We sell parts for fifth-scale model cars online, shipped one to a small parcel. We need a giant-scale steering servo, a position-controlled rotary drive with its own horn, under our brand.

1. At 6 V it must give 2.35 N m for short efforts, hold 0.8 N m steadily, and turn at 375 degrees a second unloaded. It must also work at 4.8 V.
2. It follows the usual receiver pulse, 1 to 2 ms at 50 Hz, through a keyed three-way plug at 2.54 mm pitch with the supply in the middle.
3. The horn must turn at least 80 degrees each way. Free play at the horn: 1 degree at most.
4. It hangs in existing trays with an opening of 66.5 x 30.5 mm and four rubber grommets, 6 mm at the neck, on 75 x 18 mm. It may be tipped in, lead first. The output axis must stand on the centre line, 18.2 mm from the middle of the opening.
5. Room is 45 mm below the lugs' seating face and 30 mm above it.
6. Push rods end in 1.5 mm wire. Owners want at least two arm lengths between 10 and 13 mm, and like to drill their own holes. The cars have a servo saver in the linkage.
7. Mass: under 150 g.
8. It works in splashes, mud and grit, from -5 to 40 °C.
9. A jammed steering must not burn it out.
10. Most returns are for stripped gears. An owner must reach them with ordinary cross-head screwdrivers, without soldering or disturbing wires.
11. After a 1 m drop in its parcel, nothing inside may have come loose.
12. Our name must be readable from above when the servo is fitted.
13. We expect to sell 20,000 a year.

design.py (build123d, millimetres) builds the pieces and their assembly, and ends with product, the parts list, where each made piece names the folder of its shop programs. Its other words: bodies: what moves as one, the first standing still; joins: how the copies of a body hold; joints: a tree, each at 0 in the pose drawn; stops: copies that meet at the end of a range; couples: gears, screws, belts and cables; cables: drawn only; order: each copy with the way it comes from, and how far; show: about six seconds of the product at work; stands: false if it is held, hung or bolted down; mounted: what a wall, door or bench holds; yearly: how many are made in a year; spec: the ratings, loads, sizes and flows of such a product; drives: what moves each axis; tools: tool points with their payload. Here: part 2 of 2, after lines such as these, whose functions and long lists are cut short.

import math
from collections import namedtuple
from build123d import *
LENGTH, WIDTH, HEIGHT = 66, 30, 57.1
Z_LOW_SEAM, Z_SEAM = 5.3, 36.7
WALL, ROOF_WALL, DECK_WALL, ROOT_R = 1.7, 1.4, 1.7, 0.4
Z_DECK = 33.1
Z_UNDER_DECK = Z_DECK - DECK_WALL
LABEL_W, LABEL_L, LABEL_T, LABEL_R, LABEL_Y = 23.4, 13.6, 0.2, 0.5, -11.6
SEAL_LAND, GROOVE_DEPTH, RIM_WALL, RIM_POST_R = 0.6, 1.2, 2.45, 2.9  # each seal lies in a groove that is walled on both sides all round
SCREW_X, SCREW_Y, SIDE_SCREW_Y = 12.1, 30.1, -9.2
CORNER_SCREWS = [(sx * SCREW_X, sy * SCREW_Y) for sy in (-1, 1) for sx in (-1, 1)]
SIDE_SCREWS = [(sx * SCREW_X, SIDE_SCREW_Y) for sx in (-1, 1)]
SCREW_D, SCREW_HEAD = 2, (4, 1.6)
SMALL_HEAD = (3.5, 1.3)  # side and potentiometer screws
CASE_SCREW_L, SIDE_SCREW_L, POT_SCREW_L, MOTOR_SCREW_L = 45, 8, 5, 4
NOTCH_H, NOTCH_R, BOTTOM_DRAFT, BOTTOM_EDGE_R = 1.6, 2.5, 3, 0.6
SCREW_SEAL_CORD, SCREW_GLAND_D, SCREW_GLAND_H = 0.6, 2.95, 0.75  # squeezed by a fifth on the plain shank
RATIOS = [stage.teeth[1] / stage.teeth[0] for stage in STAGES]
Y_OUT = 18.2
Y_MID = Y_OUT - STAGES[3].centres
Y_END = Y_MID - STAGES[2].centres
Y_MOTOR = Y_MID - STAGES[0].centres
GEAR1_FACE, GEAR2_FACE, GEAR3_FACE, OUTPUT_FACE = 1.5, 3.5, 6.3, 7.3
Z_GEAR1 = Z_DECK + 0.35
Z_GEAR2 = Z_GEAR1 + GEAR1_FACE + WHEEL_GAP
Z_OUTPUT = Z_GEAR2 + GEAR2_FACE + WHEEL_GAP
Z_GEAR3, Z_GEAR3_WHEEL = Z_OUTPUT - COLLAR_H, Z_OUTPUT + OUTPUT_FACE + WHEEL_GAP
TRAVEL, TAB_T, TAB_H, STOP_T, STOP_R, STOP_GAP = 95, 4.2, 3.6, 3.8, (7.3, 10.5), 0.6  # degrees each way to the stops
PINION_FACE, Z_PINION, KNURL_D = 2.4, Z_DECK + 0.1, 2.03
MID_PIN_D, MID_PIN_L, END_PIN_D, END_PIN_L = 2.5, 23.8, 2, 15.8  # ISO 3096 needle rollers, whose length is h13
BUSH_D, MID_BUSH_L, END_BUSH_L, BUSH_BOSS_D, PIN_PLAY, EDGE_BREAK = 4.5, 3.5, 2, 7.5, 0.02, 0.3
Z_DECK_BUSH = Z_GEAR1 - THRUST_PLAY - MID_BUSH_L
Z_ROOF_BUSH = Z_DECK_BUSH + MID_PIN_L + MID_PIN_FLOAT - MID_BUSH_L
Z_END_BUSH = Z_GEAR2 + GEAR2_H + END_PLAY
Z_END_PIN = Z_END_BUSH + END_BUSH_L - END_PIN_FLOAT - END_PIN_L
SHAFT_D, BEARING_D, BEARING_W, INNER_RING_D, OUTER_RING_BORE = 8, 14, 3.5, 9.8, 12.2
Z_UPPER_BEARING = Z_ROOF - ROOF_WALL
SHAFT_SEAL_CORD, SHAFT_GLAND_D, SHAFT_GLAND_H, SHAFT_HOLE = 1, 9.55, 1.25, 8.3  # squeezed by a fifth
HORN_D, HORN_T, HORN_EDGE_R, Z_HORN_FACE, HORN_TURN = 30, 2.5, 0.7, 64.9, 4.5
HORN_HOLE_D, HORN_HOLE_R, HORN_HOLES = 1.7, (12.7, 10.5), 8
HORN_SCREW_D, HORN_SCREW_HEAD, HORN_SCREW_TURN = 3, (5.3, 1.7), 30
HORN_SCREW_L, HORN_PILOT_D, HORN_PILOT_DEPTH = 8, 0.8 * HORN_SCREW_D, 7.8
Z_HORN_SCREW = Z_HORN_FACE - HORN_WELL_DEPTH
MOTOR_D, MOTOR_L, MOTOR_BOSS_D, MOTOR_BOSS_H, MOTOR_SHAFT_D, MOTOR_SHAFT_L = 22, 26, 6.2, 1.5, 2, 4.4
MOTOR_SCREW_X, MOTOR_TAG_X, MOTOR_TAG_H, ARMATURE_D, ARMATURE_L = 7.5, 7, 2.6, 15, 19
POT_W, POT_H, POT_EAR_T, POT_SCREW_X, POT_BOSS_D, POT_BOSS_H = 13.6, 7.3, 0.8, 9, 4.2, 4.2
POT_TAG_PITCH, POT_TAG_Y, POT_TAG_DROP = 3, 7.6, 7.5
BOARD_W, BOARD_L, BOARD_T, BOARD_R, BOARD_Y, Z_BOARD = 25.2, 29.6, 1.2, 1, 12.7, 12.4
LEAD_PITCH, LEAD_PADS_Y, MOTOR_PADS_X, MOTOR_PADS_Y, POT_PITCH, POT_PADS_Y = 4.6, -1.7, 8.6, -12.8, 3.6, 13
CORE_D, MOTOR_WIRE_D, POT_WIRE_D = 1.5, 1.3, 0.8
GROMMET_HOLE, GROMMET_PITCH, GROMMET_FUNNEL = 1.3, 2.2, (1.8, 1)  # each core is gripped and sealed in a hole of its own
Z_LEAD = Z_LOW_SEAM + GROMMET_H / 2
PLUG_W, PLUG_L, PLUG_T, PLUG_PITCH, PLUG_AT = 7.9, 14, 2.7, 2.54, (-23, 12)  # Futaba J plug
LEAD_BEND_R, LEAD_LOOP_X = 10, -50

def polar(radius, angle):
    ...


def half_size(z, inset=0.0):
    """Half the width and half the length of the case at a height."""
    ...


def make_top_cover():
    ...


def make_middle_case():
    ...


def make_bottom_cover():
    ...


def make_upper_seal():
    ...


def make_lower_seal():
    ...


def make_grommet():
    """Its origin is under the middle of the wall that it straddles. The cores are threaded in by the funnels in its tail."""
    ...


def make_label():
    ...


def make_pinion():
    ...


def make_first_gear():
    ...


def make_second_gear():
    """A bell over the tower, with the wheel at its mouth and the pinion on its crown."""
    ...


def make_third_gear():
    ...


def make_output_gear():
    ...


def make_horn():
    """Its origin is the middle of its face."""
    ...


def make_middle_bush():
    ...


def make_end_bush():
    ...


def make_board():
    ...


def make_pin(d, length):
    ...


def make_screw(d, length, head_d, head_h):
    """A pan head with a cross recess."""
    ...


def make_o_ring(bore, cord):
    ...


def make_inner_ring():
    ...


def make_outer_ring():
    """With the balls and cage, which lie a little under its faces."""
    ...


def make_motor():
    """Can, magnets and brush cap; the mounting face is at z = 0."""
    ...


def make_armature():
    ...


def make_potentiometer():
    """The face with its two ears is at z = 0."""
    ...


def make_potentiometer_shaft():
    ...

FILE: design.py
def make_plug():
    """The wires enter at y = 0; the key runs along the signal side."""
    with BuildPart() as plug:
        Box(PLUG_W, PLUG_L, PLUG_T, align=(Align.CENTER, Align.MAX, Align.MIN))
        with Locations((PLUG_W / 2, -PLUG_L, 0)):
            Box(1.2, PLUG_L * 0.7, 0.8, align=Align.MIN)
        with Locations((0, -PLUG_L, PLUG_T / 2)), GridLocations(PLUG_PITCH, 0, 3, 1):
            Box(0.9, PLUG_L, 0.9, mode=Mode.SUBTRACT)
        with Locations((0, -PLUG_L * 0.6, PLUG_T)), GridLocations(PLUG_PITCH, 0, 3, 1):
            Box(1.5, 3, 0.8, mode=Mode.SUBTRACT)
    return plug.part


if __name__ == "__main__":
    UPSIDE_DOWN = (180, 0, 0)
    inner_ring, outer_ring, middle_bush = make_inner_ring(), make_outer_ring(), make_middle_bush()
    screw_seal = make_o_ring(SCREW_D, SCREW_SEAL_CORD)
    case_screw, motor_screw = (make_screw(SCREW_D, length, *SCREW_HEAD) for length in (CASE_SCREW_L, MOTOR_SCREW_L))
    side_screw, pot_screw = (make_screw(SCREW_D, length, *SMALL_HEAD) for length in (SIDE_SCREW_L, POT_SCREW_L))
    assembly = Compound(children=[
        Location((0, 0, 0)) * make_middle_case(),  # Middle case-1
        Location((0, 0, 0)) * make_top_cover(),  # Top cover-1
        Location((0, 0, 0)) * make_bottom_cover(),  # Bottom cover-1
        Location((0, 0, Z_SEAM - GROOVE_DEPTH)) * make_upper_seal(),  # Upper seal-1
        Location((0, 0, Z_LOW_SEAM - GROOVE_DEPTH)) * make_lower_seal(),  # Lower seal-1
        Location((0, half_size(Z_LEAD, WALL / 2)[1], Z_LOW_SEAM)) * make_grommet(),  # Grommet-1
        Location((0, LABEL_Y, HEIGHT - LABEL_T)) * make_label(),  # Label-1
        *[Location((x, y, NOTCH_H), UPSIDE_DOWN) * case_screw for x, y in CORNER_SCREWS],  # Case screw
        *[Location((x, y, NOTCH_H), UPSIDE_DOWN) * side_screw for x, y in SIDE_SCREWS],  # Side screw
        *[Location((x, y, NOTCH_H + SCREW_GLAND_H / 2)) * screw_seal for x, y in CORNER_SCREWS + SIDE_SCREWS],  # Screw seal
        Location((0, Y_MOTOR, Z_UNDER_DECK)) * make_motor(),  # Motor-1
        Location((0, Y_MOTOR, Z_UNDER_DECK)) * make_armature(),  # Armature-1
        *[Location((side * MOTOR_SCREW_X, Y_MOTOR, Z_DECK)) * motor_screw for side in (-1, 1)],  # Motor screw
        Location((0, Y_MOTOR, Z_PINION)) * make_pinion(),  # Pinion-1
        Location((0, Y_MID, Z_DECK_BUSH)) * middle_bush,  # Middle bush-1
        Location((0, Y_MID, Z_ROOF_BUSH + MID_BUSH_L), UPSIDE_DOWN) * middle_bush,  # Middle bush-2
        Location((0, Y_END, Z_END_BUSH + END_BUSH_L), UPSIDE_DOWN) * make_end_bush(),  # End bush-1
        Location((0, Y_MID, Z_DECK_BUSH)) * make_pin(MID_PIN_D, MID_PIN_L),  # Middle pin-1
        Location((0, Y_END, Z_END_PIN)) * make_pin(END_PIN_D, END_PIN_L),  # End pin-1
        Location((0, Y_MID, Z_GEAR1)) * make_first_gear(),  # First gear-1
        Location((0, Y_END, Z_GEAR2)) * make_second_gear(),  # Second gear-1
        Location((0, Y_MID, Z_GEAR3)) * make_third_gear(),  # Third gear-1
        Location((0, Y_OUT, Z_OUTPUT)) * make_output_gear(),  # Output gear-1
        *[Location((0, Y_OUT, z)) * inner_ring for z in (Z_OUTPUT, Z_UPPER_BEARING)],  # Bearing inner ring
        *[Location((0, Y_OUT, z)) * outer_ring for z in (Z_OUTPUT, Z_UPPER_BEARING)],  # Bearing outer ring
        Location((0, Y_OUT, Z_UPPER_BEARING + BEARING_W + SHAFT_GLAND_H / 2)) * make_o_ring(SHAFT_D, SHAFT_SEAL_CORD),  # Shaft seal-1
        Location((0, Y_OUT, Z_HORN_FACE), HORN_TURN) * make_horn(),  # Horn-1
        Location((0, Y_OUT, Z_HORN_SCREW), HORN_SCREW_TURN) * make_screw(HORN_SCREW_D, HORN_SCREW_L, *HORN_SCREW_HEAD),  # Horn screw-1
        Location((0, Y_OUT, Z_UNDER_DECK)) * make_potentiometer(),  # Potentiometer-1
        Location((0, Y_OUT, Z_UNDER_DECK)) * make_potentiometer_shaft(),  # Potentiometer shaft-1
        *[Location((side * POT_SCREW_X, Y_OUT, Z_UNDER_DECK - POT_EAR_T), UPSIDE_DOWN) * pot_screw for side in (-1, 1)],  # Potentiometer screw
        Location((0, BOARD_Y, Z_BOARD)) * make_board(),  # Amplifier board-1
        Location((*PLUG_AT, 0)) * make_plug(),  # Plug-1
    ])


def wire(d, colour, points):
    return {"d": d, "finish": f"{colour} plastic", "through": [["case", list(at), list(way)] for at, way in points]}


def lead_core(k, colour):
    side, floor, r = k * CORE_D, CORE_D / 2 + 0.05, LEAD_BEND_R
    y_pad, y_out, (x_plug, y_plug) = BOARD_Y + LEAD_PADS_Y, LENGTH / 2 + 6, PLUG_AT
    return wire(CORE_D, colour, [
        ((k * LEAD_PITCH, y_pad, Z_BOARD), (0, 0, -1)),
        ((k * LEAD_PITCH, y_pad + Z_BOARD - Z_LEAD, Z_LEAD), (0, 1, 0)),
        ((k * GROMMET_PITCH, LENGTH / 2 - 4, Z_LEAD), (0, 1, 0)),
        ((k * GROMMET_PITCH, y_out, Z_LEAD), (0, 1, 0)),
        ((-r, y_out + r + side, Z_LEAD - 1.5), (-1, 0, -0.2)),
        ((LEAD_LOOP_X + r, y_out + r + side, floor), (-1, 0, 0)),
        ((LEAD_LOOP_X, y_out + r + side, floor), (-1, 0, 0)),
        ((LEAD_LOOP_X - r - side, y_out, floor), (0, -1, 0)),
        ((LEAD_LOOP_X, y_out - r - side, floor), (1, 0, 0)),
        ((x_plug - r, y_out - r - side, floor), (1, 0, 0)),
        ((x_plug - side, y_out - 2 * r, floor), (0, -1, 0)),
        ((x_plug - k * PLUG_PITCH, y_plug, PLUG_T / 2), (0, -1, 0))])


def motor_wire(k, colour):
    """From a tag under the motor, in a loop of slack on the bottom cover, up to the board, which is soldered outside the case."""
    y_pad, r = BOARD_Y + MOTOR_PADS_Y, 3.2 * MOTOR_WIRE_D
    z_tag, floor, x_out = Z_UNDER_DECK - MOTOR_L - MOTOR_TAG_H + 1, WALL + MOTOR_WIRE_D / 2 + 0.1, MOTOR_PADS_X + 0.6
    return wire(MOTOR_WIRE_D, colour, [
        ((k * MOTOR_TAG_X, Y_MOTOR + 1, z_tag), (0, 1, 0)),
        ((k * MOTOR_TAG_X, SIDE_SCREW_Y + 3, z_tag - 0.6), (0, 1, -0.1)),
        ((k * x_out, y_pad + 6, floor), (0, 1, 0)),
        ((k * x_out, Y_OUT + 2, floor), (0, 1, 0)),
        ((k * (x_out - r), Y_OUT + 2 + r, floor), (-k, 0, 0)),
        ((k * (x_out - 2 * r), Y_OUT + 2, floor), (0, -1, 0)),
        ((k * MOTOR_PADS_X, y_pad + r, floor + 2 * MOTOR_WIRE_D), (0, -1, 0.1)),
        ((k * MOTOR_PADS_X, y_pad, floor + 2 * MOTOR_WIRE_D + r + 0.4), (0, 0, 1)),
        ((k * MOTOR_PADS_X, y_pad, Z_BOARD), (0, 0, 1))])


def pot_wire(k, colour):
    """Folded over the board, so that the board can lie outside the case while it is soldered."""
    top, foot = Z_UNDER_DECK - POT_TAG_DROP, Z_BOARD + BOARD_T
    r, y_tag, y_pad = (top - foot) / 4, Y_OUT + POT_TAG_Y, BOARD_Y + POT_PADS_Y
    x, y_fold = k * POT_TAG_PITCH, Y_MID + 4
    return wire(POT_WIRE_D, colour, [
        ((x, y_tag, top), (0, 0, -1)),
        ((x, y_tag - r, top - r), (0, -1, 0)),
        ((x, y_fold, top - r), (0, -1, 0)),
        ((x, y_fold - r, top - 2 * r), (0, 0, -1)),
        ((x, y_fold, foot + r), (0, 1, 0)),
        ((k * POT_PITCH, y_pad - r, foot + r), (0, 1, 0)),
        ((k * POT_PITCH, y_pad, foot), (0, 0, -1))])


def tapping_screw(d, length, threaded, finish):
    return {"bought": f"thread-forming screw {d}x{length}, pan head, cross recess" + ", plain full-size shank" * (threaded < length), "material": "steel", "finish": finish,
            "threads": [{"male": True, "d": d, "pitch": -0.32 * d, "from": [0, 0, threaded - length], "to": [0, 0, -length]}]}


def hinge(name, y, z):
    return {"name": name, "type": "hinge", "on": "case", "moves": name, "at": [0, y, z], "axis": [0, 0, 1]}


def copies(name, count):
    return [f"{name}-{k + 1}" for k in range(count)]


def put(names, way, travel):
    return {"put": names if isinstance(names, list) else [names], "from": [0, 0, way], "travel": travel}


CASE_FINISH = "#3b3e41 plastic"
VOLTS, STALL_AMPS = 6, 4.6
MOTOR = f"brushed DC motor {MOTOR_D} x {MOTOR_L}, three poles, knurled 2 mm shaft, {VOLTS} V, 14000 rpm, stall 17.5 mN m at {STALL_AMPS} A, class H winding, two leads of 65 mm"
POTENTIOMETER = "rotary potentiometer 5 kOhm linear, 220 degrees, flatted shaft, three leads of 55 mm"
BEARING = "ball bearing MR148 8 x 14 x 3.5"
STALL_TORQUE = 2.35  # N m at 6 V: 16 mN m after the drop in lead, bridge and fuse, through 208:1, at 92% a stage
ROD_X, ROD_Y = polar(HORN_HOLE_R[0], HORN_TURN)
ROD_HOLE, ROD_PULL = [ROD_X, Y_OUT + ROD_Y, Z_HORN_FACE], round(1000 * STALL_TORQUE / HORN_HOLE_R[0])
ABOVE, BELOW = 1, -1

product = {
    "name": "Giant-scale analog servo ()",
    "yearly": 20000,
    "pieces": {
        "Top cover": {"folder": "top_cover", "material": "PA6-GF30", "finish": CASE_FINISH},
        "Middle case": {"folder": "middle_case", "material": "PA6-GF30", "finish": CASE_FINISH},
        "Bottom cover": {"folder": "bottom_cover", "material": "PA6-GF30", "finish": CASE_FINISH},
        "Upper seal": {"folder": "upper_seal", "material": "rubber NBR", "finish": "black rubber"},
        "Lower seal": {"folder": "lower_seal", "material": "rubber NBR", "finish": "black rubber"},
        "Grommet": {"folder": "grommet", "material": "rubber NBR", "finish": "black rubber"},
        "Label": {"folder": "label", "material": "PET", "finish": "#e2c596 plastic"},
        "Pinion": {"folder": "pinion", "material": "brass C360", "finish": "brass"},
        "First gear": {"folder": "first_gear", "material": "acetal (POM)", "finish": "white plastic"},
        "Second gear": {"folder": "second_gear", "material": "PA6-GF30", "finish": "#f0ece0 plastic"},
        "Third gear": {"folder": "third_gear", "material": "PA6-GF30", "finish": "#f0ece0 plastic"},
        "Output gear": {"folder": "output_gear", "material": "PA6-GF30", "finish": "black plastic"},
        "Horn": {"folder": "horn", "material": "acetal (POM)", "finish": "#ececf0 plastic"},
        "Middle bush": {"folder": "middle_bush", "material": "brass C360", "finish": "brass"},
        "End bush": {"folder": "end_bush", "material": "brass C360", "finish": "brass"},
        "Amplifier board": {"folder": "amplifier_board", "material": "FR4", "finish": "green plastic"},
        "Motor": {"bought": MOTOR, "material": "steel", "finish": "zinc steel", "grams": 28,
                  "threads": [{"male": False, "d": SCREW_D, "pitch": 0.4, "from": [side * MOTOR_SCREW_X, 0, 0], "to": [side * MOTOR_SCREW_X, 0, -2.9]} for side in (-1, 1)]},
        "Armature": {"bought": MOTOR, "material": "steel", "finish": "copper", "grams": 16},
        "Potentiometer": {"bought": POTENTIOMETER, "material": "PBT-GF30", "finish": "black plastic", "grams": 2.5},
        "Potentiometer shaft": {"bought": POTENTIOMETER, "material": "brass", "finish": "brass", "grams": 2},
        "Bearing inner ring": {"bought": BEARING, "material": "bearing steel 100Cr6", "finish": "steel", "grams": 0.7},
        "Bearing outer ring": {"bought": BEARING, "material": "bearing steel 100Cr6", "finish": "steel", "grams": 1.2},
        "Middle pin": {"bought": f"hardened needle roller ISO 3096 {MID_PIN_D}x{MID_PIN_L}, flat ends, diameter 0/-0.002", "material": "bearing steel 100Cr6", "finish": "steel"},
        "End pin": {"bought": f"hardened needle roller ISO 3096 {END_PIN_D}x{END_PIN_L}, flat ends, diameter 0/-0.002", "material": "bearing steel 100Cr6", "finish": "steel"},
        "Case screw": tapping_screw(SCREW_D, CASE_SCREW_L, 10, "zinc steel"),
        "Side screw": tapping_screw(SCREW_D, SIDE_SCREW_L, 5.5, "zinc steel"),
        "Potentiometer screw": tapping_screw(SCREW_D, POT_SCREW_L, POT_SCREW_L, "zinc steel"),
        "Horn screw": tapping_screw(HORN_SCREW_D, HORN_SCREW_L, HORN_SCREW_L, "blackened steel"),
        "Motor screw": {"bought": f"ISO7045 M{SCREW_D}x{MOTOR_SCREW_L}"},  # set with thread-locker
        "Screw seal": {"bought": f"ORING {SCREW_D}x{SCREW_SEAL_CORD}"},
        "Shaft seal": {"bought": f"ORING {SHAFT_D}x{SHAFT_SEAL_CORD}"},
        "Plug": {"bought": "servo plug Futaba J, keyed, 3 crimp sockets at 2.54, 6 V 3 A (5 A peak)", "material": "PA6", "finish": "black plastic", "grams": 0.6},
    },
    "bodies": {
        "case": ["Middle case-1"],
        "output": ["Output gear-1", "Horn-1", "Horn screw-1", "Potentiometer shaft-1", "Bearing outer ring-1", "Bearing inner ring-2"],
        "third gear": ["Third gear-1"],
        "second gear": ["Second gear-1"],
        "first gear": ["First gear-1"],
        "rotor": ["Armature-1", "Pinion-1"],
    },
    "joins": [
        ["Pinion-1", "Armature-1", "press"],  # on the shaft's knurl
        ["Middle bush-1", "Middle case-1", "press"],  # all three bushes are knurled
        ["Middle bush-2", "Top cover-1", "press"],
        ["End bush-1", "Top cover-1", "press"],
        ["Bearing outer ring-1", "Output gear-1", "press"],  # the two rings that turn
        ["Bearing inner ring-2", "Output gear-1", "press"],
        ["Bearing outer ring-2", "Top cover-1", "press"],  # lightly, on the seat's flats, as the cover is closed
        ["Horn-1", "Output gear-1", "press"],  # its screw draws it tight on the tapered spline
        ["Label-1", "Top cover-1", "glue"],
        ["Amplifier board-1", "Middle case-1", "glue"],  # a dab of silicone on each ledge, which peels off for a repair
    ],
    "joints": [
        {**hinge("output", Y_OUT, Z_UPPER_BEARING), "range": [-TRAVEL, TRAVEL]},
        hinge("third gear", Y_MID, Z_GEAR3_WHEEL),
        hinge("second gear", Y_END, Z_GEAR3_WHEEL),
        hinge("first gear", Y_MID, Z_GEAR1 + GEAR1_FACE),
        hinge("rotor", Y_MOTOR, Z_UNDER_DECK),
    ],
    "stops": [{"joint": "output", "at": side * TRAVEL, "between": ["Output gear-1", "Top cover-1"]} for side in (-1, 1)],
    "couples": [
        {"follows": "third gear", "drive": "output", "ratio": -RATIOS[3], "between": ["Third gear-1", "Output gear-1"]},
        {"follows": "second gear", "drive": "third gear", "ratio": -RATIOS[2], "between": ["Second gear-1", "Third gear-1"]},
        {"follows": "first gear", "drive": "second gear", "ratio": -RATIOS[1], "between": ["First gear-1", "Second gear-1"]},
        {"follows": "rotor", "drive": "first gear", "ratio": -RATIOS[0], "between": ["Pinion-1", "First gear-1"]},
    ],
    # Peak is at stall and speed without load, both at 6 V. The bridge chops at 7 kHz, so the rated torque takes a smooth 1.45 A: 4.0 W in the hot copper, or 100 K at 25 K/W.
    # The peak lasts for 2 seconds only: then the amplifier cuts the motor back to 1.45 A.
    "drives": [{"joint": "output", "by": ["Motor-1", "Armature-1"], "rated": 0.8, "peak": STALL_TORQUE, "speed": 375, "brake": False}],
    "tools": [{"on": "Horn-1", "at": ROD_HOLE, "payload_kg": 18.9}],
    # Supply: 4.8 to 6 V from the receiver, at 6 V 0.7 A at the rated torque with hot copper and 4.2 A at stall, by the plug and the red and black cores (0.3 mm2) to J1 of the amplifier board.
    # Analog rail: 3.3 V, 3 mA, from the regulator U1.
    # Command: pulses of 1 to 2 ms at 50 Hz, by the white core to J1 and the sampling switch U2. When they cease the gate driver U6 is shut off; there is no stop button or brake.
    # Motor: the MOSFET bridge Q1 to Q4 (6.7 A) and the resettable fuse F1 (holds 2.5 A), by two wires of 0.3 mm2 from J2 and J3 to the motor's tags.
    # Potentiometer: the 3.3 V rail, 0.4 mA, and the wiper back to the error amplifier U3, by three wires from the pads RV1.
    "cables": [
        lead_core(-1, "white"), lead_core(0, "red"), lead_core(1, "black"),
        motor_wire(-1, "red"), motor_wire(1, "black"),
        pot_wire(-1, "green"), pot_wire(0, "yellow"), pot_wire(1, "red"),
    ],
    "order": [
        {"put": ["Middle case-1"]},
        put("Middle bush-1", ABOVE, 15),
        {"group": "motor", "steps": [{"put": ["Motor-1", "Armature-1"]}, put("Pinion-1", ABOVE, 6)]},
        put("@motor", BELOW, 36),
        put(copies("Motor screw", 2), ABOVE, 15),
        put(["Potentiometer-1", "Potentiometer shaft-1"], BELOW, 46),
        put(copies("Potentiometer screw", 2), BELOW, 34),
        put("Amplifier board-1", BELOW, 12),  # all eight wires are soldered to it while it lies beside the case; their slack folds in with it
        put("Grommet-1", BELOW, 8),  # it is threaded on the lead before that is soldered to the board
        put(["Middle pin-1", "End pin-1"], ABOVE, 16),
        put("First gear-1", ABOVE, 24),
        put("Second gear-1", ABOVE, 22),
        {"group": "output gear", "steps": [{"put": ["Output gear-1"]}, put(["Bearing inner ring-1", "Bearing outer ring-1"], BELOW, 6)]},
        put("@output gear", ABOVE, 18),
        put("Third gear-1", ABOVE, 25),
        put(["Bearing inner ring-2", "Bearing outer ring-2"], ABOVE, 12),
        put("Shaft seal-1", ABOVE, 8),
        put("Upper seal-1", ABOVE, 30),
        {"group": "top cover", "steps": [{"put": ["Top cover-1"]}, put(["Middle bush-2", "End bush-1"], BELOW, 22)]},
        put("@top cover", ABOVE, 30),
        {"group": "bottom cover", "steps": [{"put": ["Bottom cover-1"]}, put("Lower seal-1", ABOVE, 10), put(copies("Screw seal", 6), BELOW, 4)]},
        put("@bottom cover", BELOW, 12),
        put(copies("Case screw", 4), BELOW, 48),
        put(copies("Side screw", 2), BELOW, 15),
        put("Label-1", ABOVE, 8),
        put("Horn-1", ABOVE, 8),
        put("Horn screw-1", ABOVE, 12),
        put("Plug-1", ABOVE, 10),  # it comes crimped on the lead
    ],
    "show": [
        {"move": {"output": 60}, "seconds": 0.8},
        {"move": {"output": -60}, "seconds": 1.2},
        {"move": {"output": 0}, "seconds": 0.7},
        {"move": {"output": 90}, "seconds": 0.9},
        {"move": {"output": -90}, "seconds": 1.5},
        {"move": {"output": 0}, "seconds": 0.9},
    ],
    "spec": {
        "grams": 128, "volts": VOLTS,
        "loads": [{"joint": "output", "newton_metres": STALL_TORQUE}, {"on": "Horn-1", "newtons": ROD_PULL, "way": [0, -1, 0], "at": ROD_HOLE}],
    },
    # In use it is screwed into the model's tray by its lugs.
    "stands": False, "mounted": ["Top cover-1"],
}
